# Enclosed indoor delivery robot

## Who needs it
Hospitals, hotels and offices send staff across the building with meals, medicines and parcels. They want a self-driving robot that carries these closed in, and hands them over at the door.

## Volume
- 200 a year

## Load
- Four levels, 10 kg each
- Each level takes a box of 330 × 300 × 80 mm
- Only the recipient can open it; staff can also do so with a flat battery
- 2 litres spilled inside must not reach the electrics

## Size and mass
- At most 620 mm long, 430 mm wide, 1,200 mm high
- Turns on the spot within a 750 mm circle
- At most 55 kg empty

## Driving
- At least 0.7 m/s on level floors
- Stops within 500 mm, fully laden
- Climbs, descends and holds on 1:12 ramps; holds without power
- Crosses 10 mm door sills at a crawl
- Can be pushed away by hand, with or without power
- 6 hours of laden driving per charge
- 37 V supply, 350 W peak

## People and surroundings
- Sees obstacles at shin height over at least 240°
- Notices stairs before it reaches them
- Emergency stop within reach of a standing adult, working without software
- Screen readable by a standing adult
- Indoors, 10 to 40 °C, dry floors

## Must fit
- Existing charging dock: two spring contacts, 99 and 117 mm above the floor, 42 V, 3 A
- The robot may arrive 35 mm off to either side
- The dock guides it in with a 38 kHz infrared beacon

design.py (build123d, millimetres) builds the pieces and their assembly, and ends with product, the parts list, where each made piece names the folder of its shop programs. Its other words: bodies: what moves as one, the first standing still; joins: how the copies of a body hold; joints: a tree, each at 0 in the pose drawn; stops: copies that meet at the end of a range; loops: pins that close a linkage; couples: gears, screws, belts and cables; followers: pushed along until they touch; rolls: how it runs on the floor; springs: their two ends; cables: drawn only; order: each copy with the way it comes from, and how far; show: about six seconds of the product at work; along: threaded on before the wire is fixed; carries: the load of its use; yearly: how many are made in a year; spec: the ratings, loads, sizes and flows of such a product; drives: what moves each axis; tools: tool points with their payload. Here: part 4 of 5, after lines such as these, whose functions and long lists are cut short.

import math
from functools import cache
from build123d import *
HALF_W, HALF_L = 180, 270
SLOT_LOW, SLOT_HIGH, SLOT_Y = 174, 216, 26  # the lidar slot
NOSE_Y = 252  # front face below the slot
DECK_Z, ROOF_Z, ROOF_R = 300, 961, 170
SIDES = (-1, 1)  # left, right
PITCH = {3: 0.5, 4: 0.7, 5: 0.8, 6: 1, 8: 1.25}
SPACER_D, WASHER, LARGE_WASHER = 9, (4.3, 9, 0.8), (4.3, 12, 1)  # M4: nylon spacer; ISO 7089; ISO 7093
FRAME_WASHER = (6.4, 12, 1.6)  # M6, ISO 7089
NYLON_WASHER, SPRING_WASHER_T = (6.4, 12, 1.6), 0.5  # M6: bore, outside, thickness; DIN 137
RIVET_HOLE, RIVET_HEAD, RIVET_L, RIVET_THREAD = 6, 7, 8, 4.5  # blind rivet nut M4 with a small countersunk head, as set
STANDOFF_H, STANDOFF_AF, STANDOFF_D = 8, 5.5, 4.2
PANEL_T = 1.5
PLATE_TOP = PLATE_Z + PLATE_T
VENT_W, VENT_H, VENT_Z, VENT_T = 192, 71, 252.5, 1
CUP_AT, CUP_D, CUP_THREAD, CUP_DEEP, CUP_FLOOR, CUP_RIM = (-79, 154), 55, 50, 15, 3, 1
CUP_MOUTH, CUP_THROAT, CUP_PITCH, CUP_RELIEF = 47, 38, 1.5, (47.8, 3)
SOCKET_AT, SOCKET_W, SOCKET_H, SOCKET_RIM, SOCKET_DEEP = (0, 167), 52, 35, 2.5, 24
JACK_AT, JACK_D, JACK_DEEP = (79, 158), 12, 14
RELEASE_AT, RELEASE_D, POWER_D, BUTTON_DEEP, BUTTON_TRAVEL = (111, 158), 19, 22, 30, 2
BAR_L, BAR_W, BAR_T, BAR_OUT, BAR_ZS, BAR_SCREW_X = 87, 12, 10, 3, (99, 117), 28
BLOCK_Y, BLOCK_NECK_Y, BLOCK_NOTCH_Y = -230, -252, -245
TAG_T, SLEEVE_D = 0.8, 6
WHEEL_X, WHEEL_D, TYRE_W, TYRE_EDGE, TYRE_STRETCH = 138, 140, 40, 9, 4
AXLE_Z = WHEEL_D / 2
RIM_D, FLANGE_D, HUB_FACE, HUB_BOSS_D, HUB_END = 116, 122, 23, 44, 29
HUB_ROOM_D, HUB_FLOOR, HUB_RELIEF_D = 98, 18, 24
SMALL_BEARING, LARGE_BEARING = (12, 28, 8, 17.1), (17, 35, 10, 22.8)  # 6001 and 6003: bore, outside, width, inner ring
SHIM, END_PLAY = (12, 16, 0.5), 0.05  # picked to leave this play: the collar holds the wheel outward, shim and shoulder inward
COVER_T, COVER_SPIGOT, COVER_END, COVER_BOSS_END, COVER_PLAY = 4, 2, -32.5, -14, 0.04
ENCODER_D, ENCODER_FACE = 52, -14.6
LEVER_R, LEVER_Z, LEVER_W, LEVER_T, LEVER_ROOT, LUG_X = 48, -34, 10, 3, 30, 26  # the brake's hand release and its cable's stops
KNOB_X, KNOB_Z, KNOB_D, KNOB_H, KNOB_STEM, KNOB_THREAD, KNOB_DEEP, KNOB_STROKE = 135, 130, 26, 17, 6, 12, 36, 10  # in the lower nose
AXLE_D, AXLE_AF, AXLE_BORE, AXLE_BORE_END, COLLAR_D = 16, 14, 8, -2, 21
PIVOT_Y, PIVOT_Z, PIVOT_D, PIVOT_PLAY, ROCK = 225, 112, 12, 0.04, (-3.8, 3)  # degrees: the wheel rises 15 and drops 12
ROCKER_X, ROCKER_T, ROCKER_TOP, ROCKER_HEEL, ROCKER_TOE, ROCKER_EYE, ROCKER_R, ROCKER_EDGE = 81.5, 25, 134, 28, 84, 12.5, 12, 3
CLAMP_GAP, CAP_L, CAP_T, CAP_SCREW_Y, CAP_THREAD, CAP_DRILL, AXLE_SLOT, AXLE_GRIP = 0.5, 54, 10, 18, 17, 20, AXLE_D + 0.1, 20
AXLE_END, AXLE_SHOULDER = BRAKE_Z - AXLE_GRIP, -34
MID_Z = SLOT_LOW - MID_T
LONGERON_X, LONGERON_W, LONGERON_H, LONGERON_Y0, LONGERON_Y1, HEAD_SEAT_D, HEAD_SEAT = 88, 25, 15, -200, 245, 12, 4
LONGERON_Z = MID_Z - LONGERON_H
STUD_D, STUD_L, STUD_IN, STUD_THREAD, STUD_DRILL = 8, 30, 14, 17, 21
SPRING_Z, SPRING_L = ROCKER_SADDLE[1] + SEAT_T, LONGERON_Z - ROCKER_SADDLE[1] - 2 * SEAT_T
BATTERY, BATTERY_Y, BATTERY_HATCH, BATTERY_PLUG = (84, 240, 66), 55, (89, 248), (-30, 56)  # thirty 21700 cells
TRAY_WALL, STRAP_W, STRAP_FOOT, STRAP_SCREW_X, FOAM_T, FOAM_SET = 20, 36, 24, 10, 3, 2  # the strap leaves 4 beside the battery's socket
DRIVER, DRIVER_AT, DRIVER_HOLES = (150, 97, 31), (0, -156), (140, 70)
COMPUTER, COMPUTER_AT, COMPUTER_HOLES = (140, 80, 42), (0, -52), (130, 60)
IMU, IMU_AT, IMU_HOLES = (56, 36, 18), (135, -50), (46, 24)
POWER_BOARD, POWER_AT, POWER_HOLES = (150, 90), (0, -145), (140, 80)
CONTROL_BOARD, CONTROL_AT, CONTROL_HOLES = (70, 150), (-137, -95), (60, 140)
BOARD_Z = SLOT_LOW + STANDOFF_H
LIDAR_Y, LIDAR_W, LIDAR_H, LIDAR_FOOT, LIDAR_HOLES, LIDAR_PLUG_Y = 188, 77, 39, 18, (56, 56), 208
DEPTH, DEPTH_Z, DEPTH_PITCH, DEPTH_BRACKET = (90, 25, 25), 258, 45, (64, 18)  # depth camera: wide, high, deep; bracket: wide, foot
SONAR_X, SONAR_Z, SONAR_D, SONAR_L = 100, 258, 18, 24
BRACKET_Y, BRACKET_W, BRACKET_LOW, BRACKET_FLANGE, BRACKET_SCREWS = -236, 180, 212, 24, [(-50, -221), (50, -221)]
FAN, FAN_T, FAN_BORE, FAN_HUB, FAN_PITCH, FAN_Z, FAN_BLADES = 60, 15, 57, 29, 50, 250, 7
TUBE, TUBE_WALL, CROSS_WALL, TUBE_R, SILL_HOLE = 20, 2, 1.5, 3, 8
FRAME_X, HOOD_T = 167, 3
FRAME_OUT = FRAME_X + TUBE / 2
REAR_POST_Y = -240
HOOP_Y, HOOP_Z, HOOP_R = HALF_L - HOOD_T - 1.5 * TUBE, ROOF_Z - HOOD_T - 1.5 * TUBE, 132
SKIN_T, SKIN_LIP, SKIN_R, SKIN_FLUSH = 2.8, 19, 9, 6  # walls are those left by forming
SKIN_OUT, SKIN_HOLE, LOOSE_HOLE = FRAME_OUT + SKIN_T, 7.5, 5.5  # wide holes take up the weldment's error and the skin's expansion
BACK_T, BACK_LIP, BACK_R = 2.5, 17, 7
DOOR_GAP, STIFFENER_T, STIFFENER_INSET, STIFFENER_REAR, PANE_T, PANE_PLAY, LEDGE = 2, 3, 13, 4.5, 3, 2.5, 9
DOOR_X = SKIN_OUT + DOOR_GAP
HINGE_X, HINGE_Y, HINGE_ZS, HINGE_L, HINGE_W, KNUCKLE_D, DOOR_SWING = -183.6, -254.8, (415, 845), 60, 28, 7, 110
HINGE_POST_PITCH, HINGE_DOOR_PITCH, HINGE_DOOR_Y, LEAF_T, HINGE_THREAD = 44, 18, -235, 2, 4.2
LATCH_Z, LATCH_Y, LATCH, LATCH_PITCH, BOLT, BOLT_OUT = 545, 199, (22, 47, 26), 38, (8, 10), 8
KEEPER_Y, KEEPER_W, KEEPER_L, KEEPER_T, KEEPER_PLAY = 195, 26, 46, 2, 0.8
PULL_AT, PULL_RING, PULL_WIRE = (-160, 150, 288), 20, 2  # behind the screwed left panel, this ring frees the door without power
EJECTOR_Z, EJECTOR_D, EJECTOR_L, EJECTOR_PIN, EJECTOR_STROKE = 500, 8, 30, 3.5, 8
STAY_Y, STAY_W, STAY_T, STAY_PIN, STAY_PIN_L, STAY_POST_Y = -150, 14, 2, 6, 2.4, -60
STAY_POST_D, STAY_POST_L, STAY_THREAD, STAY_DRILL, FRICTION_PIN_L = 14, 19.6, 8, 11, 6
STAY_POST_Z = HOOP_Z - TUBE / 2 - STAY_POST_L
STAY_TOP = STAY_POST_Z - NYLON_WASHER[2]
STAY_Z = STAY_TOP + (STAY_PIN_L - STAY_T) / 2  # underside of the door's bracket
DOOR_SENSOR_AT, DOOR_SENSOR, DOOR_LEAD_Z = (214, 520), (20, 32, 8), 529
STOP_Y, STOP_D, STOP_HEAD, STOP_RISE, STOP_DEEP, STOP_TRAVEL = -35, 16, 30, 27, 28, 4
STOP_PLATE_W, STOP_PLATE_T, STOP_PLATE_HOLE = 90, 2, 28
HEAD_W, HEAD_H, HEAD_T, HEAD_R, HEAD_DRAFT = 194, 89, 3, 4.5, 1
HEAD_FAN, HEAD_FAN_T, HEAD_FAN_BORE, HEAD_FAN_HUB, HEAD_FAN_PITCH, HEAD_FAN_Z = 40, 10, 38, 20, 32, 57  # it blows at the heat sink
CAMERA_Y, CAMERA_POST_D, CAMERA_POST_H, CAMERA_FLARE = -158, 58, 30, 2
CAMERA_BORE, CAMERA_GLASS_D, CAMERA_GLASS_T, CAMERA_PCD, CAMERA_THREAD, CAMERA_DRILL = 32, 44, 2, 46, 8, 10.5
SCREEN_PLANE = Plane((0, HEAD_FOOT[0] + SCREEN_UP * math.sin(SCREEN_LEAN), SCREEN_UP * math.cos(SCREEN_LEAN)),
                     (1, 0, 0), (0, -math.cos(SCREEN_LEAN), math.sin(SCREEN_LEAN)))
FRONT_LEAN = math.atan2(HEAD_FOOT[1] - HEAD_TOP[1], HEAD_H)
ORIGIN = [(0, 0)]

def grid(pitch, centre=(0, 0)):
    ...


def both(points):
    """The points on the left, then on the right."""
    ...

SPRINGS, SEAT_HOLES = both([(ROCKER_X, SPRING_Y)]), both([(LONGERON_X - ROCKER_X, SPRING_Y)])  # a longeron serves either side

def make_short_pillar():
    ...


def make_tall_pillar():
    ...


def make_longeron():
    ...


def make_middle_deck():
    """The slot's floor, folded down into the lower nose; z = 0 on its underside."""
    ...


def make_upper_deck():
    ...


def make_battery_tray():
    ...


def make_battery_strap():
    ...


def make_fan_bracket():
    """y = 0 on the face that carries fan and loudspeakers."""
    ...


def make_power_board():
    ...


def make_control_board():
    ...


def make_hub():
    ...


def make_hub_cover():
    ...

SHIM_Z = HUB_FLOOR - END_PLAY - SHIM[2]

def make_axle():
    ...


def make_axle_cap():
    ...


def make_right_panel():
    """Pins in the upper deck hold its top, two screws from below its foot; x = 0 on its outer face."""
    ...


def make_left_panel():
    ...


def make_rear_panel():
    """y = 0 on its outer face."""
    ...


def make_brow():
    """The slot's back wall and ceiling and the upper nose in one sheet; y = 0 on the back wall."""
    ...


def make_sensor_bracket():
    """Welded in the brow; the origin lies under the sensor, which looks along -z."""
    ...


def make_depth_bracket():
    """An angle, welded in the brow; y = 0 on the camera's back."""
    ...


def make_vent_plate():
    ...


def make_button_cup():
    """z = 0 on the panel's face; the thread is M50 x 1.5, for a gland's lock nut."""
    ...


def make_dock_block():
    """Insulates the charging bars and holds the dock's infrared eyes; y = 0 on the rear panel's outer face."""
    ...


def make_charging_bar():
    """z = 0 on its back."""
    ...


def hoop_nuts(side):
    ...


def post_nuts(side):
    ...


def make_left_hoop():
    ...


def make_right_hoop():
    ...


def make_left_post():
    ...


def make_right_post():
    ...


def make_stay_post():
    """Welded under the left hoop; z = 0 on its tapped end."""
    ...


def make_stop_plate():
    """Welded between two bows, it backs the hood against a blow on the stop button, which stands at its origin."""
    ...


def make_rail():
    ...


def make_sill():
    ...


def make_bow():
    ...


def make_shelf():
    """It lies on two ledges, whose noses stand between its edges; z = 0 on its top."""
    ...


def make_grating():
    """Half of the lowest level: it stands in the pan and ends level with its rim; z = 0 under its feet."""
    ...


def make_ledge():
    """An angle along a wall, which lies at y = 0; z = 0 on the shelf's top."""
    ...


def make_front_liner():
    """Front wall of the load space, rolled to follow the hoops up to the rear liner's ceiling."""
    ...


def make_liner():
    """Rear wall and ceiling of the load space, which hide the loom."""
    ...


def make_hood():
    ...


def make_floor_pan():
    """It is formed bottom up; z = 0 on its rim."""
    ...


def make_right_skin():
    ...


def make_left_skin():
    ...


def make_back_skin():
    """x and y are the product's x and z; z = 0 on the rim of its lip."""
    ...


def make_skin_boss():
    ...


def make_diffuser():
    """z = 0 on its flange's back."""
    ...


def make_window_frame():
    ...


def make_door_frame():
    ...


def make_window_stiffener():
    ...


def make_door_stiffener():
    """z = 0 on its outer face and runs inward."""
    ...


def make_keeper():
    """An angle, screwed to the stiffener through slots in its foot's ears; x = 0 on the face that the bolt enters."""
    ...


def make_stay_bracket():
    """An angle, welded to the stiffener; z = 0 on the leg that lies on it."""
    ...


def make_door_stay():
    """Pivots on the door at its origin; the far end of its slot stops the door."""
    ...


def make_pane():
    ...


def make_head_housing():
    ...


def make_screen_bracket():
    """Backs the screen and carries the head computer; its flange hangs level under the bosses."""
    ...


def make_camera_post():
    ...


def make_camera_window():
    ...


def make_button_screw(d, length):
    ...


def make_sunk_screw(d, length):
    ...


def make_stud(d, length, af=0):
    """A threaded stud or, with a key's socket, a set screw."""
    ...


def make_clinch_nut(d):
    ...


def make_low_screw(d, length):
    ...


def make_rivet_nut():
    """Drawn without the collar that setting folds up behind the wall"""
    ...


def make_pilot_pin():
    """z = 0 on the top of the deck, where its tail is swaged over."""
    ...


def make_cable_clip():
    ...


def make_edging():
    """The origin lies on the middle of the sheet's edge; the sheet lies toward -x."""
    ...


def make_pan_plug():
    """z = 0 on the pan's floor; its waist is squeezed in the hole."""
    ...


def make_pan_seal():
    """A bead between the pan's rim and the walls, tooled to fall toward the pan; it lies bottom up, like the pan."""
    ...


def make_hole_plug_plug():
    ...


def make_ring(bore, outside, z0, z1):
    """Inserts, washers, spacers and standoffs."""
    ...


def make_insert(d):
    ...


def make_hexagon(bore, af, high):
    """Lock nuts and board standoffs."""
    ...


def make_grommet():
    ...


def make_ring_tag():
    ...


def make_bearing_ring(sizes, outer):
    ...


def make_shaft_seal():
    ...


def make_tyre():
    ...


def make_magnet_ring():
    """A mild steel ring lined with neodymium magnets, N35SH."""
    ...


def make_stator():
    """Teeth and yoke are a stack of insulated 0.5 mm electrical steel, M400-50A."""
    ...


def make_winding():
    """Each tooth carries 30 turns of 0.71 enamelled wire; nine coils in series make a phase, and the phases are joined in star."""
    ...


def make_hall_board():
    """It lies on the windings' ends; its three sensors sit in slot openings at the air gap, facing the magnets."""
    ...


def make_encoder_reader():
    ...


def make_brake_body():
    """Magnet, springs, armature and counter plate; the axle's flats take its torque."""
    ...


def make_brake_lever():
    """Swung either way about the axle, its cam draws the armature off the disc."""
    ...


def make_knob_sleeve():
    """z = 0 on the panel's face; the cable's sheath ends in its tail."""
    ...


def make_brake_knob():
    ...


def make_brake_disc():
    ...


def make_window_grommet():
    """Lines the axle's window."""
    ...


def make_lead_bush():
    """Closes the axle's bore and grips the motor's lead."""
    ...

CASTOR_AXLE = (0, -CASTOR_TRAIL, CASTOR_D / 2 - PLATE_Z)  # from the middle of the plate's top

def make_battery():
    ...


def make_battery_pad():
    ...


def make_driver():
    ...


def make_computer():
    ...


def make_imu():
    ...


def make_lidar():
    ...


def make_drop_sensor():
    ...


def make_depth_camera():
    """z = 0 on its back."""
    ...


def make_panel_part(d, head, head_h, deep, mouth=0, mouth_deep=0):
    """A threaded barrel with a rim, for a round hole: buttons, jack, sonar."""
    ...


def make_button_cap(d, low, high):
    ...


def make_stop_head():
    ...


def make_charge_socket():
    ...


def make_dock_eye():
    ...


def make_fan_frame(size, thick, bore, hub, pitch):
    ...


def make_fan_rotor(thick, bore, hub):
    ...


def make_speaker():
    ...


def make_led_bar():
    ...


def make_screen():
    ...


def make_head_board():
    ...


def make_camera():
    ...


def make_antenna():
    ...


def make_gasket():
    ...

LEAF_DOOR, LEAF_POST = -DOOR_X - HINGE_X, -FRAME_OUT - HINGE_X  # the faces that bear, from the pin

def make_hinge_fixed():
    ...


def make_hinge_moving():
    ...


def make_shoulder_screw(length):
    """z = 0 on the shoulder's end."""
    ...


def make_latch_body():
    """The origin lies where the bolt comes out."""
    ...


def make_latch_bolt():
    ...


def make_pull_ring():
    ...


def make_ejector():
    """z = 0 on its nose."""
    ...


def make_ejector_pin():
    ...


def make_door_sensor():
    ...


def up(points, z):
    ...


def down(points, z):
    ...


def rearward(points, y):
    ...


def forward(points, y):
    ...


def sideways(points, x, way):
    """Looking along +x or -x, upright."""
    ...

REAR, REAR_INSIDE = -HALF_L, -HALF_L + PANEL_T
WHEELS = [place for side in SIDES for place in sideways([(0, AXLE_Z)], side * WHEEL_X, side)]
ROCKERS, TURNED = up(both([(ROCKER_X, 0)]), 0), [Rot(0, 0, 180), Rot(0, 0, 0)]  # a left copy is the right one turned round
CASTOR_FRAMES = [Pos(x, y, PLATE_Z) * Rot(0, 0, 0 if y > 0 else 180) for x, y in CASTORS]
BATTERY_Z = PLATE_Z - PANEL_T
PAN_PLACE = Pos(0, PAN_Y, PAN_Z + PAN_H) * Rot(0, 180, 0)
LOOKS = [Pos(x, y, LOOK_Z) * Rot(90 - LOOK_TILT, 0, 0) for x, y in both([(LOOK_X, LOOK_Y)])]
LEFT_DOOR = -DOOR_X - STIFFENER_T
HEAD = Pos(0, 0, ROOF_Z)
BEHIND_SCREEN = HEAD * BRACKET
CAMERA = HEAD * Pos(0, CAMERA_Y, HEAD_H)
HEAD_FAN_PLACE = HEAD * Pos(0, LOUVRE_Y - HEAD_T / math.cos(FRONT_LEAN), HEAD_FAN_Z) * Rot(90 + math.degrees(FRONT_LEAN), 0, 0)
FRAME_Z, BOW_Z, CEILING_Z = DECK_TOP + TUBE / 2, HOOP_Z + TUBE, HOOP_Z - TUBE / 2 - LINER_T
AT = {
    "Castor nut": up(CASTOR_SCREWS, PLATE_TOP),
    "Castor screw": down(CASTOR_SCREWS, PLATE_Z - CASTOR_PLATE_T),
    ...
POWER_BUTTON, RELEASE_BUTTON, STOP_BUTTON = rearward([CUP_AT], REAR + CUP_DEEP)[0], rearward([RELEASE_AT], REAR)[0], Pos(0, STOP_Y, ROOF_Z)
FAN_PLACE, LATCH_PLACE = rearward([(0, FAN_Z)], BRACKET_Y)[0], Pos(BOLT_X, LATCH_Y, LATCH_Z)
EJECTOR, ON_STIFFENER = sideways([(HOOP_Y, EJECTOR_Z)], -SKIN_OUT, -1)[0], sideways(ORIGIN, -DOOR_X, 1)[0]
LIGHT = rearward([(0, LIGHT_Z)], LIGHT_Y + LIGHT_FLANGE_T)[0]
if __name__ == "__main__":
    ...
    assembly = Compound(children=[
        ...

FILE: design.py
        *[at * make_button_screw(4, 10) for at in AT["Clip screw"]],  # Clip screw
        *[at * make_clinch_nut(4) for at in AT["Clip nut"]],  # Clip nut
        *[at * make_edging() for at in AT["Edging"]],  # Edging
        *[at * Pos(0, 0, AXLE_Z - AXLE_AF / 2 - CAP_T) * make_axle_cap() for at in ROCKERS],  # Axle cap
        *[at * make_button_screw(6, 25) for at in AT["Cap screw"]],  # Cap screw
        *[at * make_axle() for at in WHEELS],  # Axle
        *[at * make_window_grommet() for at in WHEELS],  # Window grommet
        *[at * Pos(0, 0, AXLE_END) * make_lead_bush() for at in WHEELS],  # Lead bush
        *[at * make_stator() for at in WHEELS],  # Stator
        *[at * make_winding() for at in WHEELS],  # Winding
        *[at * make_hall_board() for at in WHEELS],  # Hall board
        *[at * make_encoder_reader() for at in WHEELS],  # Encoder reader
        *[at * make_ring(*SHIM[:2], SHIM_Z, SHIM_Z + SHIM[2]) for at in WHEELS],  # Shim ring
        *[at * make_brake_body() for at in WHEELS],  # Brake body
        *[at * make_brake_disc() for at in WHEELS],  # Brake disc
        *[at * make_brake_lever() for at in WHEELS],  # Brake lever
        *[at * make_knob_sleeve() for at in AT["Brake knob"]],  # Knob sleeve
        *[at * make_brake_knob() for at in AT["Brake knob"]],  # Brake knob
        *[at * make_hexagon(KNOB_THREAD, 14, 2.5) for at in AT["Knob nut"]],  # Knob nut
        *[at * make_magnet_ring() for at in WHEELS],  # Magnet ring
        *[at * make_ring(HUB_BOSS_D + 0.1, ENCODER_D, COVER_SPIGOT - TYRE_W / 2, ENCODER_FACE) for at in WHEELS],  # Encoder ring
        *[at * Pos(0, 0, HUB_FLOOR) * make_bearing_ring(SMALL_BEARING, False) for at in WHEELS],  # Hub bearing inner ring
        *[at * Pos(0, 0, HUB_FLOOR) * make_bearing_ring(SMALL_BEARING, True) for at in WHEELS],  # Hub bearing outer ring
        *[at * Pos(0, 0, COVER_BOSS_END - LARGE_BEARING[2]) * make_bearing_ring(LARGE_BEARING, False) for at in WHEELS],  # Cover bearing inner ring
        *[at * Pos(0, 0, COVER_BOSS_END - LARGE_BEARING[2]) * make_bearing_ring(LARGE_BEARING, True) for at in WHEELS],  # Cover bearing outer ring
        *[at * Pos(0, 0, COVER_END) * make_shaft_seal() for at in WHEELS],  # Shaft seal
        *[at * make_hub() for at in WHEELS],  # Hub
        *[at * make_hub_cover() for at in WHEELS],  # Hub cover
        *[at * make_tyre() for at in WHEELS],  # Tyre
        *[at * make_button_screw(3, 10) for at in AT["Cover screw"]],  # Cover screw
        *[at * make_short_pillar() for at in AT["Short pillar"]],  # Short pillar
        *[at * make_button_screw(6, 12) for at in AT["Pillar screw"]],  # Pillar screw
        *[at * make_longeron() for at in up(both([(LONGERON_X, 0)]), LONGERON_Z)],  # Longeron
        *[at * make_button_screw(6, 20) for at in AT["Longeron screw"]],  # Longeron screw
        Pos(0, BATTERY_Y, BATTERY_Z - PANEL_T) * make_battery_tray(),  # Battery tray-1
        Pos(0, BATTERY_Y, BATTERY_Z) * make_battery(),  # Battery-1
        Pos(0, BATTERY_Y, BATTERY_Z) * make_battery_strap(),  # Battery strap-1
        Pos(0, BATTERY_Y, BATTERY_Z + BATTERY[2] + FOAM_SET) * make_battery_pad(),  # Battery pad-1
        *[at * make_button_screw(4, 8) for at in AT["Tray screw"]],  # Tray screw
        *[at * make_clinch_nut(4) for at in AT["Plate nut"]],  # Plate nut
        *[at * make_clinch_nut(4) for at in AT["Driver nut"]],  # Driver nut
        Pos(*DRIVER_AT, PLATE_TOP) * make_driver(),  # Motor driver-1
        *[at * make_button_screw(4, 8) for at in AT["Driver screw"]],  # Driver screw
        *[at * make_drop_sensor() for at in AT["Drop sensor"]],  # Drop sensor
        *[at * make_button_screw(3, 6) for at in AT["Drop sensor screw"]],  # Drop sensor screw
        Pos(0, REAR, 0) * make_dock_block(),  # Dock block-1
        *[at * make_charging_bar() for at in AT["Charging bar"]],  # Charging bar
        *[at * make_ring(3.2, SLEEVE_D, 0, BLOCK_NECK_Y + HALF_L - BAR_T + BAR_OUT) for at in AT["Bar sleeve"]],  # Bar sleeve
        *[at * make_ring_tag() for at in AT["Ring tag"]],  # Ring tag
        *[at * make_button_screw(3, 16) for at in AT["Bar screw"]],  # Bar screw
        *[at * make_dock_eye() for at in AT["Dock eye"]],  # Dock eye
        *[at * make_insert(4) for at in AT["Block insert"]],  # Block insert
        *[at * make_button_screw(4, 10) for at in AT["Block screw"]],  # Block screw
        Pos(0, 0, MID_Z) * make_middle_deck(),  # Middle deck-1
        *[at * make_sunk_screw(3, 10) for at in AT["Middle deck screw"]],  # Middle deck screw
        *[at * make_grommet() for at in AT["Grommet"]],  # Grommet
        Pos(0, LIDAR_Y, SLOT_LOW) * make_lidar(),  # Lidar-1
        *[at * make_button_screw(3, 8) for at in AT["Lidar screw"]],  # Lidar screw
        *[at * make_hexagon(3, STANDOFF_AF, STANDOFF_H) for at in AT["Board standoff"]],  # Board standoff
        *[at * make_button_screw(3, 6) for at in AT["Standoff screw"]],  # Standoff screw
        Pos(*POWER_AT, BOARD_Z) * make_power_board(),  # Power board-1
        Pos(*CONTROL_AT, BOARD_Z) * make_control_board(),  # Control board-1
        *[at * make_button_screw(3, 6) for at in AT["Board screw"]],  # Board screw
        Pos(*COMPUTER_AT, SLOT_LOW) * make_computer(),  # Navigation computer-1
        Pos(*IMU_AT, SLOT_LOW) * make_imu(),  # Inertial unit-1
        *[at * make_button_screw(3, 6) for at in AT["Unit screw"]],  # Unit screw
        *[at * make_stud(STUD_D, STUD_L) for at in AT["Pillar stud"]],  # Pillar stud
        *[at * make_tall_pillar() for at in AT["Tall pillar"]],  # Tall pillar
        Pos(0, SLOT_Y, 0) * make_brow(),  # Brow-1
        *[at * make_clinch_nut(4) for at in AT["Brow nut"]],  # Brow nut
        *[at * make_button_screw(4, 8) for at in AT["Brow screw"]],  # Brow screw
        *[at * make_panel_part(SONAR_D, 21, 2, SONAR_L, 14, 0.6) for at in AT["Sonar"]],  # Sonar
        *[at * make_hexagon(SONAR_D, 24, 4) for at in AT["Sonar nut"]],  # Sonar nut
        *[at * make_sensor_bracket() for at in LOOKS],  # Sensor bracket
        *[at * make_clinch_nut(3) for at in AT["Sensor nut"]],  # Sensor nut
        *[at * make_drop_sensor() for at in LOOKS],  # Front drop sensor
        *[at * make_button_screw(3, 6) for at in AT["Sensor screw"]],  # Sensor screw
        Pos(0, HALF_L - DEPTH[2], 0) * make_depth_bracket(),  # Depth bracket-1
        forward([(0, DEPTH_Z)], HALF_L - DEPTH[2])[0] * make_depth_camera(),  # Depth camera-1
        *[at * make_button_screw(3, 6) for at in AT["Depth camera screw"]],  # Depth camera screw
        Pos(0, 0, DECK_Z) * make_upper_deck(),  # Upper deck-1
        Pos(0, BRACKET_Y, 0) * make_fan_bracket(),  # Fan bracket-1
        *[at * make_clinch_nut(3) for at in AT["Bracket nut"]],  # Bracket nut
        FAN_PLACE * make_fan_frame(FAN, FAN_T, FAN_BORE, FAN_HUB, FAN_PITCH),  # Fan frame-1
        FAN_PLACE * make_fan_rotor(FAN_T, FAN_BORE, FAN_HUB),  # Fan rotor-1
        *[at * make_button_screw(3, 20) for at in AT["Fan screw"]],  # Fan screw
        *[at * make_speaker() for at in AT["Loudspeaker"]],  # Loudspeaker
        *[at * make_button_screw(3, 6) for at in AT["Loudspeaker screw"]],  # Loudspeaker screw
        Pos(-HALF_W, 0, 0) * make_left_panel(),  # Left panel-1
        Pos(HALF_W, 0, 0) * make_right_panel(),  # Right panel-1
        Pos(0, REAR, 0) * make_rear_panel(),  # Rear panel-1
        *[at * make_pilot_pin() for at in AT["Panel pin"]],  # Panel pin
        *[at * make_clinch_nut(3) for at in AT["Vent nut"]],  # Vent nut
        *[at * make_clinch_nut(4) for at in AT["Panel nut"]],  # Panel nut
        *[at * make_button_screw(4, 8) for at in AT["Panel top screw"]],  # Panel top screw
        *[at * make_button_screw(4, 8) for at in AT["Panel foot screw"]],  # Panel foot screw
        rearward([(0, VENT_Z)], REAR)[0] * make_vent_plate(),  # Vent plate-1
        *[at * make_button_screw(3, 6) for at in AT["Vent screw"]],  # Vent screw
        rearward([CUP_AT], REAR)[0] * make_button_cup(),  # Button cup-1
        forward([CUP_AT], REAR_INSIDE)[0] * make_hexagon(CUP_THREAD, 55, 6),  # Cup nut-1
        POWER_BUTTON * make_panel_part(POWER_D, 25, 2.2, BUTTON_DEEP, 17.2, 8),  # Power button-1
        POWER_BUTTON * make_button_cap(17, -5.8 + BUTTON_TRAVEL, 2.2),  # Power button cap-1
        forward([CUP_AT], REAR + CUP_DEEP + CUP_FLOOR)[0] * make_hexagon(POWER_D, 25, 3),  # Power button nut-1
        rearward([SOCKET_AT], REAR)[0] * make_charge_socket(),  # Charge socket-1
        rearward([JACK_AT], REAR)[0] * make_panel_part(JACK_D, 13.8, 2, JACK_DEEP, 6.3, 10),  # Service jack-1
        forward([JACK_AT], REAR_INSIDE)[0] * make_hexagon(JACK_D, 14, 2.5),  # Jack nut-1
        RELEASE_BUTTON * make_panel_part(RELEASE_D, 22, 2, BUTTON_DEEP, 14.7, 8),  # Release button-1
        RELEASE_BUTTON * make_button_cap(14.5, -6 + BUTTON_TRAVEL, 5),  # Release button cap-1
        forward([RELEASE_AT], REAR_INSIDE)[0] * make_hexagon(RELEASE_D, 22, 3),  # Release button nut-1
        Pos(-FRAME_X, 0, 0) * make_left_hoop(),  # Left hoop-1
        Pos(FRAME_X, 0, 0) * make_right_hoop(),  # Right hoop-1
        Pos(-FRAME_X, REAR_POST_Y, 0) * make_left_post(),  # Left post-1
        Pos(FRAME_X, REAR_POST_Y, 0) * make_right_post(),  # Right post-1
        *[at * make_rivet_nut() for at in AT["Rivet nut"]],  # Rivet nut
        Pos(0, STOP_Y, ROOF_Z - HOOD_T - STOP_PLATE_T) * make_stop_plate(),  # Stop plate-1
        *[at * make_rail() for at in AT["Rail"]],  # Rail
        *[at * make_sill() for at in AT["Sill"]],  # Sill
        *[at * make_bow() for at in AT["Bow"]],  # Bow
        *[at * make_clinch_nut(6) for at in AT["Frame nut"]],  # Frame nut
        *[at * make_ring(*FRAME_WASHER[:2], 0, FRAME_WASHER[2]) for at in AT["Frame washer"]],  # Frame washer
        *[at * make_button_screw(6, 16) for at in AT["Frame screw"]],  # Frame screw
        PAN_PLACE * make_floor_pan(),  # Floor pan-1
        PAN_PLACE * make_pan_seal(),  # Pan seal-1
        *[at * make_pan_plug() for at in AT["Pan plug"]],  # Pan plug
        *[at * make_grating() for at in AT["Grating"]],  # Grating
        Pos(0, 0, 0) * make_liner(),  # Liner-1
        Pos(0, 0, 0) * make_front_liner(),  # Front liner-1
        down([(0, STOP_Y)], CEILING_Z)[0] * make_hole_plug_plug(),  # Ceiling plug-1
        *[at * make_cable_clip() for at in AT["Cable clip"]],  # Cable clip
        *[at * make_low_screw(4, 12) for at in AT["Ceiling screw"]],  # Ceiling screw
        *[at * make_low_screw(4, 12) for at in AT["Liner screw"]],  # Liner screw
        *[at * make_shelf() for at in AT["Shelf"]],  # Shelf
        *[at * make_ledge() for at in AT["Ledge"]],  # Ledge
        *[at * make_button_screw(4, 12) for at in AT["Ledge screw"]],  # Ledge screw
        Pos(0, 0, 0) * make_hood(),  # Hood-1
        sideways(ORIGIN, SKIN_LIP - SKIN_OUT, -1)[0] * make_left_skin(),  # Left skin-1
        sideways(ORIGIN, SKIN_OUT - SKIN_LIP, 1)[0] * make_right_skin(),  # Right skin-1
        *[at * make_low_screw(4, 12) for at in AT["Skin screw"]],  # Skin screw
        rearward(ORIGIN, REAR + BACK_LIP)[0] * make_back_skin(),  # Back skin-1
        *[at * make_skin_boss() for at in AT["Skin boss"]],  # Skin boss
        *[at * make_insert(4) for at in AT["Boss insert"]],  # Boss insert
        *[at * make_ring(*LARGE_WASHER[:2], 0, LARGE_WASHER[2]) for at in AT["Boss washer"]],  # Boss washer
        *[at * make_low_screw(4, 12) for at in AT["Back screw"]],  # Back screw
        LIGHT * Rot(0, 0, 90) * make_diffuser(),  # Diffuser-1
        LIGHT * make_led_bar(),  # LED bar-1
        *[at * make_gasket() for at in AT["Gasket"]],  # Gasket
        *[at * make_pane() for at in AT["Pane"]],  # Pane
        sideways(ORIGIN, DOOR_X, 1)[0] * make_window_frame(),  # Window frame-1
        sideways(ORIGIN, DOOR_X, 1)[0] * make_window_stiffener(),  # Window stiffener-1
        *[at * make_clinch_nut(4) for at in AT["Window nut"]],  # Window nut
        *[at * make_ring(4.3, SPACER_D, 0, DOOR_GAP) for at in AT["Window spacer"]],  # Window spacer
        *[at * make_button_screw(4, 10) for at in AT["Window front screw"]],  # Window front screw
        *[at * make_button_screw(4, 12) for at in AT["Window rear screw"]],  # Window rear screw
        sideways(ORIGIN, -DOOR_X, -1)[0] * make_door_frame(),  # Door frame-1
        sideways(ORIGIN, LEFT_DOOR, 1)[0] * make_door_stiffener(),  # Door stiffener-1
        ON_STIFFENER * Pos(KEEPER_Y, LATCH_Z) * make_keeper(),  # Keeper-1
        *[at * make_ring(*WASHER[:2], 0, WASHER[2]) for at in AT["Keeper washer"]],  # Keeper washer
        *[at * make_button_screw(4, 5) for at in AT["Keeper screw"]],  # Keeper screw
        ON_STIFFENER * Pos(STAY_Y, STAY_Z + STAY_T) * make_stay_bracket(),  # Stay bracket-1
        Pos(-FRAME_X, STAY_Y, STAY_Z + STAY_T) * make_clinch_nut(4),  # Stay nut-1
        *[at * make_hinge_fixed() for at in AT["Hinge leaf"]],  # Hinge post leaf
        *[at * make_hinge_moving() for at in AT["Hinge leaf"]],  # Hinge door leaf
        *[at * make_sunk_screw(3, 6) for at in AT["Door screw"]],  # Door screw
        *[at * make_button_screw(4, 6) for at in AT["Hinge screw"]],  # Hinge screw
        Pos(-FRAME_X, STAY_Y, STAY_TOP - STAY_T) * make_door_stay(),  # Door stay-1
        Pos(-FRAME_X, STAY_POST_Y, STAY_POST_Z) * make_stay_post(),  # Stay post-1
        down([(-FRAME_X, STAY_Y)], STAY_Z)[0] * make_shoulder_screw(STAY_PIN_L),  # Stay screw-1
        down([(-FRAME_X, STAY_POST_Y)], STAY_POST_Z)[0] * make_shoulder_screw(FRICTION_PIN_L),  # Friction screw-1
        *[at * make_ring(*NYLON_WASHER[:2], 0, NYLON_WASHER[2]) for at in AT["Friction washer"]],  # Friction washer
        Pos(-FRAME_X, STAY_POST_Y, STAY_POST_Z - FRICTION_PIN_L) * make_ring(*NYLON_WASHER[:2], 0, SPRING_WASHER_T),  # Spring washer-1
        LATCH_PLACE * make_latch_body(),  # Latch body-1
        LATCH_PLACE * make_latch_bolt(),  # Latch bolt-1
        *[at * make_button_screw(4, 10) for at in AT["Latch screw"]],  # Latch screw
        Pos(*PULL_AT) * make_pull_ring(),  # Pull ring-1
        EJECTOR * make_ejector(),  # Ejector-1
        EJECTOR * make_ejector_pin(),  # Ejector pin-1
        sideways([(HOOP_Y, EJECTOR_Z)], TUBE - FRAME_OUT, 1)[0] * make_hexagon(EJECTOR_D, 13, 4),  # Ejector nut-1
        sideways([DOOR_SENSOR_AT], -FRAME_OUT, 1)[0] * make_door_sensor(),  # Door sensor-1
        STOP_BUTTON * make_panel_part(STOP_D, 20, 5, STOP_DEEP, 13.2, 1 + STOP_TRAVEL),  # Stop button-1
        STOP_BUTTON * make_stop_head(),  # Stop button head-1
        down([(0, STOP_Y)], ROOF_Z - HOOD_T)[0] * make_hexagon(STOP_D, 19, 3),  # Stop button nut-1
        HEAD * make_head_housing(),  # Head housing-1
        *[at * make_insert(4) for at in AT["Head insert"]],  # Head insert
        *[at * make_button_screw(4, 12) for at in AT["Head screw"]],  # Head screw
        HEAD * SCREEN_PLANE.location * make_screen(),  # Touch screen-1
        BEHIND_SCREEN * make_screen_bracket(),  # Screen bracket-1
        *[at * make_insert(3) for at in AT["Screen insert"]],  # Screen insert
        *[at * make_button_screw(3, 6) for at in AT["Screen screw"]],  # Screen screw
        *[at * make_ring(3, STANDOFF_D, 0, STANDOFF_H) for at in AT["Head standoff"]],  # Head standoff
        BEHIND_SCREEN * Pos(0, 0, STANDOFF_H) * make_head_board(),  # Head computer-1
        *[at * make_button_screw(3, 6) for at in AT["Head board screw"]],  # Head board screw
        CAMERA * make_camera_post(),  # Camera post-1
        CAMERA * Pos(0, 0, CAMERA_POST_H - CAMERA_GLASS_T) * make_camera_window(),  # Camera window-1
        CAMERA * Pos(0, 0, -HEAD_T) * make_camera(),  # Camera-1
        *[at * make_button_screw(3, 12) for at in AT["Camera screw"]],  # Camera screw
        *[at * make_antenna() for at in AT["Antenna"]],  # Antenna
        HEAD_FAN_PLACE * make_fan_frame(HEAD_FAN, HEAD_FAN_T, HEAD_FAN_BORE, HEAD_FAN_HUB, HEAD_FAN_PITCH),  # Head fan frame-1
        HEAD_FAN_PLACE * make_fan_rotor(HEAD_FAN_T, HEAD_FAN_BORE, HEAD_FAN_HUB),  # Head fan rotor-1
    ])


# ================================================================ pieces
WHITE, DARK, GRAPHITE, BLACK = "#f2f2f0 paint", "#3a3b3d plastic", "#3a3b3d paint", "#232425 paint"
STEEL, STRONG_STEEL, TUBE_STEEL = "steel DC01", "structural steel S355", "mild steel S235"
SHEET_ALU, BAR_ALU = "aluminium 5052-H32", "aluminium 6061-T6"
MOTOR = "frameless outer-rotor hub motor 104 x 24, 36 V, 150 W, 4 N m, Hall sensors and encoder reader"
CASTOR = "hooded swivel castor, top plate 60 x 74, 65 x 24 polyurethane, 40 kg"
HINGE = "slim steel door hinge 60 x 28, one leaf tapped"
LOCK = "motor-driven spring latch 12 V 0.5 A, 8 mm stroke, 30 N, with a pull cable for release by hand"
PLUNGER = "long-stroke spring plunger M8 x 30, 3 to 6 N"
FAN_UNIT, HEAD_FAN_UNIT = "ball-bearing fan 60 x 60 x 15, 12 V 1.6 W", "ball-bearing fan 40 x 40 x 10, 5 V 0.5 W, with an adhesive gasket"
BRAKE = "flat spring-applied brake 76 x 17, 4 N m, released by 24 V 7 W or by its hand lever, which trips a monitoring contact"
PULL_KNOB = "turn-to-lock pull knob M12 x 1, 10 mm stroke, with Bowden cable"
STOP = "latching emergency stop switch for a 16 mm hole, two NC contacts, 3 A"
MAIN_SWITCH, RELEASE = "latching push switch for a 22 mm hole, 48 V 5 A", "momentary push switch for a 19 mm hole, 48 V 5 A"


def thread(male, d, pitch, start, end):
    return {"male": male, "d": d, "pitch": pitch, "from": list(start), "to": list(end)}


def barrel(d, deep):
    return [thread(True, d, 1, (0, 0, 0), (0, 0, -min(deep, 16)))]


def made(material, finish, **more):
    return {"material": material, "finish": finish, **more}


def bought(name, material, finish, grams, **more):
    return {"bought": name, "material": material, "finish": finish, "grams": grams, **more}


def panel_nut(d, pitch, high, grams):
    return bought(f"panel nut M{d} x {pitch}", "brass", "chrome", grams, threads=[thread(False, d, pitch, (0, 0, 0), (0, 0, high))])


MADE = {
    "Base plate": made(STRONG_STEEL, BLACK), "Left wheel box": made(STEEL, GRAPHITE), "Right wheel box": made(STEEL, GRAPHITE),
    "Pivot block": made(BAR_ALU, "aluminium"), "Pivot pin": made("steel C45", "blackened steel"), "Spring seat": made(BAR_ALU, "aluminium"),
    "Rocker": made(BAR_ALU, "aluminium"), "Axle cap": made(BAR_ALU, "aluminium"),
    "Axle": made("steel C45", "blackened steel"), "Hub": made(BAR_ALU, GRAPHITE), "Hub cover": made(BAR_ALU, GRAPHITE),
    "Short pillar": made(BAR_ALU, "aluminium"), "Tall pillar": made(BAR_ALU, "aluminium"), "Longeron": made(BAR_ALU, "aluminium"),
    "Battery tray": made(STEEL, "zinc steel"), "Battery strap": made(STEEL, "zinc steel"), "Fan bracket": made(STEEL, BLACK),
    "Dock block": made("ABS", "black plastic"), "Charging bar": made("brass C360", "dark grey nickel"),
    "Middle deck": made(SHEET_ALU, WHITE), "Upper deck": made(SHEET_ALU, "aluminium"), "Brow": made(STEEL, WHITE),
    "Left panel": made(STEEL, WHITE), "Right panel": made(STEEL, WHITE), "Rear panel": made(STEEL, WHITE),
    "Vent plate": made(STEEL, "#4a4b4d paint"),
    "Button cup": made(BAR_ALU, "grey aluminium", threads=[thread(True, CUP_THREAD, CUP_PITCH, (0, 0, -CUP_RELIEF[1]), (0, 0, -CUP_DEEP - CUP_FLOOR))]),
    "Power board": made("FR4", "green plastic"), "Control board": made("FR4", "green plastic"),
    "Left hoop": made(TUBE_STEEL, BLACK, threads=[
        thread(False, EJECTOR_D, PITCH[EJECTOR_D], *[(side * x, HOOP_Y, EJECTOR_Z) for x in (TUBE / 2, TUBE / 2 - TUBE_WALL)]) for side in SIDES]),
    "Right hoop": made(TUBE_STEEL, BLACK), "Left post": made(TUBE_STEEL, BLACK), "Right post": made(TUBE_STEEL, BLACK),
    "Stay post": made(TUBE_STEEL, BLACK), "Stop plate": made(STEEL, BLACK), "Rail": made(TUBE_STEEL, BLACK),
    "Sill": made(TUBE_STEEL, BLACK), "Bow": made(TUBE_STEEL, BLACK),
    "Shelf": made(SHEET_ALU, "#55575a paint"), "Grating": made(SHEET_ALU, "#55575a paint"), "Liner": made(SHEET_ALU, GRAPHITE),
    "Hood": made("ABS", DARK), "Left skin": made("ABS", DARK), "Right skin": made("ABS", DARK), "Back skin": made("ABS", DARK),
    "Skin boss": made("ABS", DARK), "Diffuser": made("acrylic", "#19e3e3 plastic"),
    "Door frame": made("ABS", "#f2f2f0 plastic"), "Window frame": made("ABS", "#f2f2f0 plastic"),
    "Door stiffener": made(STRONG_STEEL, BLACK), "Window stiffener": made(SHEET_ALU, BLACK), "Pane": made("acrylic", "dark grey tinted plastic"),
    "Keeper": made(STEEL, BLACK), "Stay bracket": made(STEEL, BLACK), "Door stay": made("stainless steel 304", "stainless steel"),
    "Head housing": made("ABS", DARK), "Screen bracket": made(SHEET_ALU, "aluminium"),
    "Camera post": made(BAR_ALU, GRAPHITE), "Camera window": made("acrylic", "clear"),
    "Front liner": made(SHEET_ALU, GRAPHITE), "Ledge": made(SHEET_ALU, "#55575a paint"),
    "Sensor bracket": made(STEEL, WHITE), "Depth bracket": made(STEEL, WHITE),
    "Spring": made("spring steel", "blackened steel"), "Floor pan": made("ABS", DARK),
}

# Every screw carries a dry threadlocking patch, which the standard names don't say
STANDARD = {
    "CLINCH M3": ["Vent nut", "Bracket nut", "Sensor nut"],
    "CLINCH M4": ["Panel nut", "Plate nut", "Driver nut", "Brow nut", "Window nut", "Stay nut", "Clip nut"],
    "CLINCH M5": ["Box nut"], "CLINCH M6": ["Castor nut", "Frame nut"], "STANDOFF M3x8": ["Head standoff"],
    "INSERT M3x4": ["Screen insert"], "INSERT M4x8": ["Block insert", "Boss insert", "Head insert"],
    "FOOT 20x6": ["Bumper"], "ISO4035 M8": ["Ejector nut"], "ISO4026 M5x8": ["Pivot screw"],
    "ISO7089 M4": ["Keeper washer", "Clip washer"], "ISO7089 M6": ["Frame washer"], "NYLON M6": ["Friction washer"], "DIN137 M6": ["Spring washer"],
    "BEARING 6001": ["Hub bearing inner ring", "Hub bearing outer ring"], "BEARING 6003": ["Cover bearing inner ring", "Cover bearing outer ring"],
    "ISO10642 M3x6": ["Door screw"], "ISO10642 M3x10": ["Middle deck screw"],
    "ISO7380 M3x6": ["Drop sensor screw", "Standoff screw", "Board screw", "Unit screw", "Loudspeaker screw", "Vent screw", "Screen screw",
                     "Head board screw", "Sensor screw", "Depth camera screw"],
    "ISO7380 M3x8": ["Lidar screw"], "ISO7380 M3x10": ["Cover screw"], "ISO7380 M3x12": ["Camera screw"],
    "ISO7380 M3x16": ["Bar screw"], "ISO7380 M3x20": ["Fan screw"], "ISO7380 M4x5": ["Keeper screw"], "ISO7380 M4x6": ["Hinge screw"],
    "ISO7380 M4x8": ["Tray screw", "Driver screw", "Brow screw", "Panel foot screw", "Panel top screw"],
    "ISO7380 M4x10": ["Block screw", "Clip screw", "Window front screw", "Latch screw"],
    "ISO7380 M4x12": ["Ledge screw", "Window rear screw", "Head screw"], "ISO7380 M5x10": ["Box screw"], "ISO7380 M5x20": ["Seat screw"],
    "ISO7380 M6x12": ["Castor screw", "Pivot foot screw", "Pillar screw"], "ISO7380 M6x16": ["Frame screw"],
    "ISO7380 M6x20": ["Longeron screw"], "ISO7380 M6x25": ["Cap screw"],
}

UNITS = {
    "Castor plate": bought(CASTOR, "steel", BLACK, 130), "Castor fork": bought(CASTOR, "PA6-GF30", "#2b2c2d plastic", 110),
    "Castor wheel": bought(CASTOR, "polyurethane", "#333436 plastic", 95),
    "Pivot bush": bought("flanged composite bush 12 x 14 x 12, flange 20", "steel", "tin", 4.9),
    "Brake body": bought(BRAKE, "steel", "blackened steel", 420), "Brake disc": bought(BRAKE, "bakelite", "#4a3b2c plastic", 10),
    "Brake lever": bought(BRAKE, "steel", "zinc steel", 6),
    "Knob sleeve": bought(PULL_KNOB, "steel", "zinc steel", 20, threads=barrel(KNOB_THREAD, KNOB_DEEP)),
    "Brake knob": bought(PULL_KNOB, "PA6", "black plastic", 12), "Knob nut": panel_nut(KNOB_THREAD, 1, 2.5, 1.2),
    "Shim ring": bought("precision shim ring 12 x 16 x 0.5, from a set in steps of 0.05", "steel", "steel", 0.35),
    "Lead clip": bought("nylon P-clip 8 mm, 10 wide, M4, black", "pa6", "black plastic", 0.75, flexible=True),
    "Edging": bought("adhesive-lined rubber edging for 3 mm sheet, 76 long", "rubber", "black rubber", 1.1),
    "Pan plug": bought("blind rubber grommet, hole 10, for 3 mm sheet", "rubber EPDM", "black rubber", 0.8),
    "Pan seal": bought("bead of polyurethane sealant, 35 ml", "rubber", "black rubber", 42),
    "Boss washer": bought("large washer ISO7093 M4, 12 x 1", "mild steel", "zinc steel", 0.77),
    "Pillar stud": bought("threaded stud DIN 976 M8 x 30, class 8.8", "steel", "zinc steel", 10,
                          threads=[thread(True, STUD_D, PITCH[STUD_D], (0, 0, 0), (0, 0, -STUD_L))]),
    "Window grommet": bought("oval rubber grommet for a slot 8 x 13", "silicone", "black rubber", 0.3),
    "Lead bush": bought("push-in rubber cable bush, hole 8, cable 5", "silicone", "black rubber", 0.4),
    "Rivet nut": bought("flush rivet nut M4, small countersunk head, hole 6, wall 1 to 3", "steel", "zinc steel", 1.1,
                        threads=[thread(False, 4, 0.7, (0, 0, RIVET_THREAD - RIVET_L), (0, 0, -RIVET_L))]),
    **{name: bought("ultra-low-head socket screw M4 x 12, wide head 12", "steel", "blackened steel", 2, threads=[thread(True, 4, 0.7, (0, 0, 0), (0, 0, -12))])
       for name in ("Skin screw", "Back screw", "Liner screw", "Ceiling screw")},
    "Panel pin": bought("swage-mount pilot pin 6 x 5, solid tail 4, for 3 mm sheet", "steel", "zinc steel", 1.5),
    "Bar sleeve": bought("brass spacer sleeve 3.2 x 6 x 11", "brass", "brass", 1.9),
    "Cable clip": bought("self-adhesive nylon cable clip 15 x 20, locking", "PA6", "black plastic", 1.2),
    "Ceiling plug": bought("hole plug 30 mm, flat head 35, panel 0.8 to 3.2", "pa66", "black plastic", 2.65),
    "Stator": bought(MOTOR, "steel", "steel", 560), "Winding": bought(MOTOR, "copper", "copper", 260),
    "Hall board": bought(MOTOR, "FR4", "green plastic", 2), "Encoder reader": bought(MOTOR, "FR4", "green plastic", 2),
    "Magnet ring": bought(MOTOR, "steel", "steel", 270),
    "Encoder ring": bought("multipole encoder ring magnet 52 x 44 x 3.4, 4096 lines", "ferrite", "black plastic", 8),
    "Shaft seal": bought("rotary shaft seal 17 x 30 x 7, type A, nbr", "rubber NBR", "black rubber", 7.4),
    "Tyre": bought("solid rubber tyre 140 x 40 for a 116 rim", "rubber", "#2b2c2d rubber", 210),
    "Battery": bought("lithium-ion battery pack 37 V 15 Ah, 20 A, with protection board and thermistor", "PVC", "#1f5fb0 plastic", 2600),
    "Battery pad": bought("self-adhesive foam pad 32 x 220 x 3", "foam", "black foam", 2.6),
    "Motor driver": bought("two-channel hub servo driver 24 to 48 V, 15 A a channel, inrush limiter, power limit, RS485, stop input, "
                           "two 24 V brake outputs that hold at 12 V",
                           "aluminium", "black paint", 430),
    "Drop sensor": bought("infrared drop sensor 5 V, 4 to 30 cm, analogue output", "ABS", "black plastic", 5),
    "Front drop sensor": bought("infrared drop sensor 5 V, 10 to 80 cm, analogue output", "ABS", "black plastic", 5),
    "Depth camera": bought("stereo depth camera 90 x 25 x 25, 87 x 58 degrees, 0.2 to 6 m, 5 V 2 W, USB", "aluminium", "black paint", 72,
                           threads=[thread(False, 3, 0.5, (*p, 0), (*p, 6)) for p in both([(DEPTH_PITCH / 2, 0)])]),
    "Ring tag": bought("crimped ring tag M3, 1 mm2", "copper", "tin", 0.6),
    "Dock eye": bought("infrared dock receiver 19 mm, 5 V, 38 kHz", "PC", "black plastic", 6),
    "Grommet": bought("push-in rubber grommet, hole 20, bore 15, for 3 mm sheet", "rubber", "black rubber", 1.6),
    "Lidar": bought("360 degree lidar sensor 25 m, 77 x 77 x 39, 5 V 2.5 W, USB", "PC", "black plastic", 190,
                    threads=[thread(False, 3, 0.5, (*p, 0), (*p, 8)) for p in grid(LIDAR_HOLES)]),
    "Board standoff": bought("brass board standoff M3 x 8, tapped through", "brass", "brass", 1.41,
                             threads=[thread(False, 3, 0.5, (0, 0, 0), (0, 0, STANDOFF_H))]),
    "Navigation computer": bought("fanless navigation computer 12 V 15 W, with audio amplifier", "aluminium", "dark grey paint", 520),
    "Inertial unit": bought("six-axis inertial sensor 5 V, USB", "aluminium", "#b02a22 paint", 45),
    "Sonar": bought("ultrasonic sensor M18, 5 V, 25 to 200 cm", "PBT-GF30", "black plastic", 14, threads=barrel(SONAR_D, SONAR_L)),
    "Sonar nut": panel_nut(SONAR_D, 1, 4, 8),
    "Fan frame": bought(FAN_UNIT, "PBT-GF30", "black plastic", 28), "Fan rotor": bought(FAN_UNIT, "PBT-GF30", "black plastic", 15),
    "Head fan frame": bought(HEAD_FAN_UNIT, "PBT-GF30", "black plastic", 9), "Head fan rotor": bought(HEAD_FAN_UNIT, "PBT-GF30", "black plastic", 5),
    "Loudspeaker": bought("loudspeaker 40 x 40 x 18, 4 ohm, 3 W", "steel", "black paint", 32),
    "Cup nut": panel_nut(CUP_THREAD, CUP_PITCH, 6, 33),
    "Power button": bought(MAIN_SWITCH, "stainless steel 304", "stainless steel", 26, threads=barrel(POWER_D, BUTTON_DEEP)),
    "Power button cap": bought(MAIN_SWITCH, "stainless steel 304", "stainless steel", 4), "Power button nut": panel_nut(POWER_D, 1, 3, 4),
    "Charge socket": bought("snap-in charging socket 52 x 35, three pins, 60 V 10 A", "PA6", "#d9d9d7 plastic", 24, inside="black plastic"),
    "Service jack": bought("DC barrel socket, panel 5.5 x 2.5, M12", "PA6", "black plastic", 5, threads=barrel(JACK_D, JACK_DEEP)),
    "Jack nut": panel_nut(JACK_D, 1, 2.5, 1.2),
    "Release button": bought(RELEASE, "stainless steel 304", "stainless steel", 20, threads=barrel(RELEASE_D, BUTTON_DEEP)),
    "Release button cap": bought(RELEASE, "stainless steel 304", "stainless steel", 4), "Release button nut": panel_nut(RELEASE_D, 1, 3, 3.4),
    "LED bar": bought("LED light bar 330 mm, 12 V 4 W, cyan, in an aluminium channel", "aluminium", "aluminium", 45),
    "Gasket": bought("self-adhesive soft open-cell foam dust strip 5 x 3, 3 kPa", "foam", "black foam", 2),
    "Window spacer": bought("self-adhesive nylon spacer 4.3 x 9 x 2", "PA6", "black plastic", 0.1),
    "Hinge post leaf": bought(HINGE, "steel", BLACK, 37, threads=[
        thread(False, 4, 0.7, *[(x, REAR_POST_Y - HINGE_Y, side * HINGE_POST_PITCH / 2) for x in (LEAF_POST, LEAF_POST - HINGE_THREAD)]) for side in SIDES]),
    "Hinge door leaf": bought(HINGE, "steel", BLACK, 33),
    "Ejector": bought(PLUNGER, "steel", "blackened steel", 8, threads=[thread(True, EJECTOR_D, 1.25, (0, 0, 0), (0, 0, -EJECTOR_L))]),
    "Ejector pin": bought(PLUNGER, "steel", "steel", 1.2),
    **{name: bought(f"low-head shoulder screw 6 x {length:g}, M4", "steel", "zinc steel", grams, threads=[thread(True, 4, 0.7, (0, 0, 0), (0, 0, -4))])
       for name, length, grams in (("Stay screw", STAY_PIN_L, 2), ("Friction screw", FRICTION_PIN_L, 2.8))},
    "Pull ring": bought("pull ring 20 x 2, crimped on the latch's cable", "steel", "zinc steel", 1.5),
    "Latch body": bought(LOCK, "steel", "zinc steel", 105), "Latch bolt": bought(LOCK, "steel", "steel", 13),
    "Door sensor": bought("flat inductive proximity sensor 32 x 20 x 8, 12 V, 8 mm, NPN", "PBT-GF30", "black plastic", 12),
    "Stop button": bought(STOP, "PA6", "#e2b810 plastic", 14, threads=barrel(STOP_D, STOP_DEEP)),
    "Stop button head": bought(STOP, "PA6", "#c0281e plastic", 7), "Stop button nut": panel_nut(STOP_D, 1, 3, 2.8),
    "Touch screen": bought("6.8-inch capacitive touch display, view 155 x 76, 5 V 2.5 W", "glass", "#141a38 plastic", 170),
    "Head computer": bought("quad-core ARM computer module 12 V 8 W, with Wi-Fi and 4G", "FR4", "green plastic", 70),
    "Camera": bought("infrared navigation camera 5 MP, 5 V 1 W, USB", "ABS", "black plastic", 35),
    "Antenna": bought("self-adhesive flat antenna 50 x 16, Wi-Fi and 4G", "FR4", "black plastic", 1.5),
}

PIECES = {name: {"folder": name.lower().replace(" ", "_"), **entry} for name, entry in MADE.items()}
PIECES |= {name: {"bought": size} for size, names in STANDARD.items() for name in names} | UNITS


# ================================================================ joins
def one(*names, n=1):
    return [f"{name}-{n}" for name in names]


def some(name, first, count):
    return [f"{name}-{first + k}" for k in range(count)]


def every(*names):
    return [copy for name in names for copy in some(name, 1, len(AT[name]))]


def half(name, n):
    """The left (1) or the right (2) half of the copies."""
    count = len(AT[name]) // 2
    return some(name, (n - 1) * count + 1, count)


def on_rocker(n, *names):
    """Each side has two of these: the first rides on the rocker, the second is on the chassis."""
    return [half(name, n)[0] for name in names]


def on_chassis(n, *names):
    return [half(name, n)[1] for name in names]


def join(copies, other, how):
    return [[copy, other, how] for copy in copies]


PANEL_NUTS = {sheet: some("Panel nut", 2 * k + 1, 2) for k, sheet in enumerate(("Rear panel-1", "Brow-1", "Fan bracket-1"))}
TUBES = [(f"{name} {tube}-1", holes(side)) for name, side in (("Left", -1), ("Right", 1)) for tube, holes in (("hoop", hoop_nuts), ("post", post_nuts))]
RIVET_NUTS = list(zip(every("Rivet nut"), [(tube, out) for tube, holes in TUBES for _, out in holes]))
# "glue" between ABS and steel is an elastic bead, which lets them expand apart; it is drawn without thickness
JOINS = [
    *join(every("Castor nut", "Box nut", "Plate nut", "Driver nut"), "Base plate-1", "press"),
    *join(some("Sensor bracket", 1, 2) + ["Depth bracket-1"], "Brow-1", "weld"), *join(every("Window spacer"), "Window stiffener-1", "glue"),
    *[[shelf, ledge, "rests"] for shelf, ledge in zip(2 * every("Shelf"), every("Ledge"))], ["Cable clip-6", "Upper deck-1", "glue"],
    *join(every("Frame nut"), "Upper deck-1", "press"), *join(every("Panel pin"), "Upper deck-1", "stake"),
    *[j for sheet, nuts in PANEL_NUTS.items() for j in join(nuts, sheet, "press")],
    *join(every("Brow nut", "Clip nut"), "Middle deck-1", "press"), *join(every("Vent nut"), "Rear panel-1", "press"),
    *join(every("Bracket nut"), "Fan bracket-1", "press"), *join(every("Window nut"), "Window stiffener-1", "press"),
    *[[nut, tube, "crimp"] for nut, (tube, _) in RIVET_NUTS], ["Ceiling plug-1", "Liner-1", "snap"],
    *join(every("Edging"), "Base plate-1", "glue"), *join(some("Cable clip", 1, 4), "Liner-1", "glue"), ["Cable clip-5", "Left hoop-1", "glue"],
    *join(every("Sill"), "Floor pan-1", "glue"), *join(every("Pan plug"), "Floor pan-1", "snap"),
    *join(every("Grating"), "Floor pan-1", "rests"),
    *join(one("Floor pan", "Liner", "Front liner", "Left skin", "Right skin"), "Pan seal-1", "glue"),
    *[[washer, boss, "glue"] for washer, boss in zip(every("Boss washer"), every("Skin boss"))],
    ["Stay post-1", "Left hoop-1", "weld"], *join(some("Bow", 2, 2), "Stop plate-1", "weld"),
    ["Grommet-1", "Base plate-1", "snap"], ["Grommet-2", "Middle deck-1", "snap"], *join(some("Grommet", 3, 3), "Upper deck-1", "snap"),
    ["Battery pad-1", "Battery strap-1", "glue"], ["Charge socket-1", "Rear panel-1", "snap"],
    *join(every("Dock eye"), "Dock block-1", "glue"), *join(every("Block insert"), "Dock block-1", "press"),
    *join(every("Bow") + ["Stop plate-1"], "Hood-1", "glue"), *join(every("Skin boss") + ["Diffuser-1"], "Back skin-1", "glue"),
    *[[insert, boss, "press"] for insert, boss in zip(every("Boss insert"), every("Skin boss"))], ["LED bar-1", "Diffuser-1", "glue"],
    *join(["Gasket-1", "Door sensor-1"], "Left skin-1", "glue"), ["Gasket-2", "Right skin-1", "glue"],
    *join(["Pane-1", "Door stiffener-1"], "Door frame-1", "glue"), *join(["Pane-2", "Window stiffener-1"], "Window frame-1", "glue"),
    ["Stay bracket-1", "Door stiffener-1", "weld"], ["Stay nut-1", "Stay bracket-1", "press"],
    *join(every("Head insert", "Screen insert"), "Head housing-1", "press"),
    *join(every("Antenna") + one("Touch screen", "Head fan frame"), "Head housing-1", "glue"),
    *join(every("Head standoff"), "Screen bracket-1", "press"), ["Camera window-1", "Camera post-1", "glue"],
]
for n, name in ((1, "Left"), (2, "Right")):
    JOINS += [
        *[[bumper, seat, "glue"] for bumper, seat in zip(half("Bumper", n), (f"Longeron-{n}", "Base plate-1"))],
        *join(half("Pivot bush", n), f"Rocker-{n}", "press"),
        *join(half("Sensor nut", n), f"Sensor bracket-{n}", "press"),
        *join(one("Stator", "Window grommet", "Lead bush", n=n), f"Axle-{n}", "press"),
        *join(one("Tyre", "Hub bearing outer ring", n=n), f"Hub-{n}", "press"), [f"Magnet ring-{n}", f"Hub-{n}", "glue"],
        *join(one("Shaft seal", "Cover bearing outer ring", n=n), f"Hub cover-{n}", "press"), [f"Encoder ring-{n}", f"Hub cover-{n}", "glue"],
        *join([f"{name} post-1", f"Rail-{n}"] + every("Bow")[1:], f"{name} hoop-1", "weld"), *join([f"Rail-{n}", "Bow-1"], f"{name} post-1", "weld"),
        *join(every("Sill"), f"Rail-{n}", "weld"),
    ]

# ================================================================ what moves
X, Y, Z, NX, NY, NZ = [1, 0, 0], [0, 1, 0], [0, 0, 1], [-1, 0, 0], [0, -1, 0], [0, 0, -1]
INTO_FAN = [0, round(-math.cos(FRONT_LEAN), 4), round(-math.sin(FRONT_LEAN), 4)]
BODIES = {"chassis": ["Base plate-1"],
          "door": one("Door frame", "Door stiffener", "Keeper", "Stay bracket", "Stay nut", "Stay screw", "Pane") + some("Hinge door leaf", 1, 2)
          + every("Door screw", "Keeper washer", "Keeper screw"), "head fan rotor": ["Head fan rotor-1"], "ejector pin": ["Ejector pin-1"],
          "stay": ["Door stay-1"], "bolt": ["Latch bolt-1"], "fan rotor": ["Fan rotor-1"], "stop head": ["Stop button head-1"],
          "power cap": ["Power button cap-1"], "release cap": ["Release button cap-1"]}
JOINTS, STOPS, COUPLES, COILS, DRIVES, ROLLING = [], [], [], [], [], []
LEVER_RATIO = round(math.degrees(1 / LEVER_R), 2)  # degrees for a millimetre of cable
for n, name, side in ((1, "left", -1), (2, "right", 1)):
    rocker, wheel, pivot, lever, knob = [f"{name} {part}" for part in ("rocker", "wheel", "suspension", "brake lever", "brake knob")]
    BODIES[rocker] = one("Rocker", "Axle cap", "Axle", "Stator", "Winding", "Hall board", "Encoder reader", "Brake body", "Shim ring",
                         "Hub bearing inner ring", "Cover bearing inner ring", "Window grommet", "Lead bush", n=n) \
        + half("Pivot bush", n) + half("Cap screw", n) + on_rocker(n, "Spring seat", "Seat screw", "Lead clip", "Clip washer", "Clip screw")
    BODIES[lever], BODIES[knob] = one("Brake lever", n=n), one("Brake knob", n=n)
    BODIES[wheel] = one("Hub", "Hub cover", "Tyre", "Magnet ring", "Encoder ring", "Shaft seal", "Brake disc", "Hub bearing outer ring",
                        "Cover bearing outer ring", n=n) + half("Cover screw", n)
    JOINTS += [{"name": pivot, "type": "hinge", "on": "chassis", "moves": rocker, "at": [side * ROCKER_X, PIVOT_Y, PIVOT_Z], "axis": X, "range": list(ROCK)},
               {"name": wheel, "type": "hinge", "on": rocker, "moves": wheel, "at": [side * WHEEL_X, 0, AXLE_Z], "axis": NX},
               {"name": lever, "type": "hinge", "on": rocker, "moves": lever, "at": [side * (WHEEL_X + LEVER_Z), 0, AXLE_Z], "axis": NX,
                "range": [0, LEVER_RATIO * KNOB_STROKE]},
               {"name": knob, "type": "slide", "on": "chassis", "moves": knob, "at": [side * KNOB_X, NOSE_Y, KNOB_Z], "axis": Y,
                "range": [0, KNOB_STROKE], "holds_by": one("Brake knob", "Knob sleeve", n=n)}]
    COUPLES.append({"follows": lever, "drive": knob, "ratio": LEVER_RATIO, "cable": True})
    COILS.append({"copy": f"Spring-{n}", "from": [rocker, [*SPRINGS[n - 1], SPRING_Z]], "to": ["chassis", [*SPRINGS[n - 1], SPRING_Z + SPRING_L]]})
    STOPS += [{"joint": pivot, "at": at, "between": [f"Rocker-{n}", bumper]} for at, bumper in zip(ROCK, half("Bumper", n))]
    DRIVES.append({"joint": wheel, "by": one("Stator", "Magnet ring", n=n), "rated": 4, "peak": 10, "speed": 654, "brake": True})
    ROLLING.append([wheel, f"Tyre-{n}"])
for n, (name, frame) in enumerate(zip(("left front", "left rear", "right front", "right rear"), CASTOR_FRAMES), 1):
    fork, wheel = f"{name} fork", f"{name} castor"
    BODIES[fork], BODIES[wheel] = [f"Castor fork-{n}"], [f"Castor wheel-{n}"]
    JOINTS += [{"name": f"{name} swivel", "type": "hinge", "on": "chassis", "moves": fork, "at": list(frame.position), "axis": Z},
               {"name": wheel, "type": "hinge", "on": fork, "moves": wheel, "at": list((frame * Pos(*CASTOR_AXLE)).position), "axis": NX}]
    ROLLING.append([wheel, f"Castor wheel-{n}"])
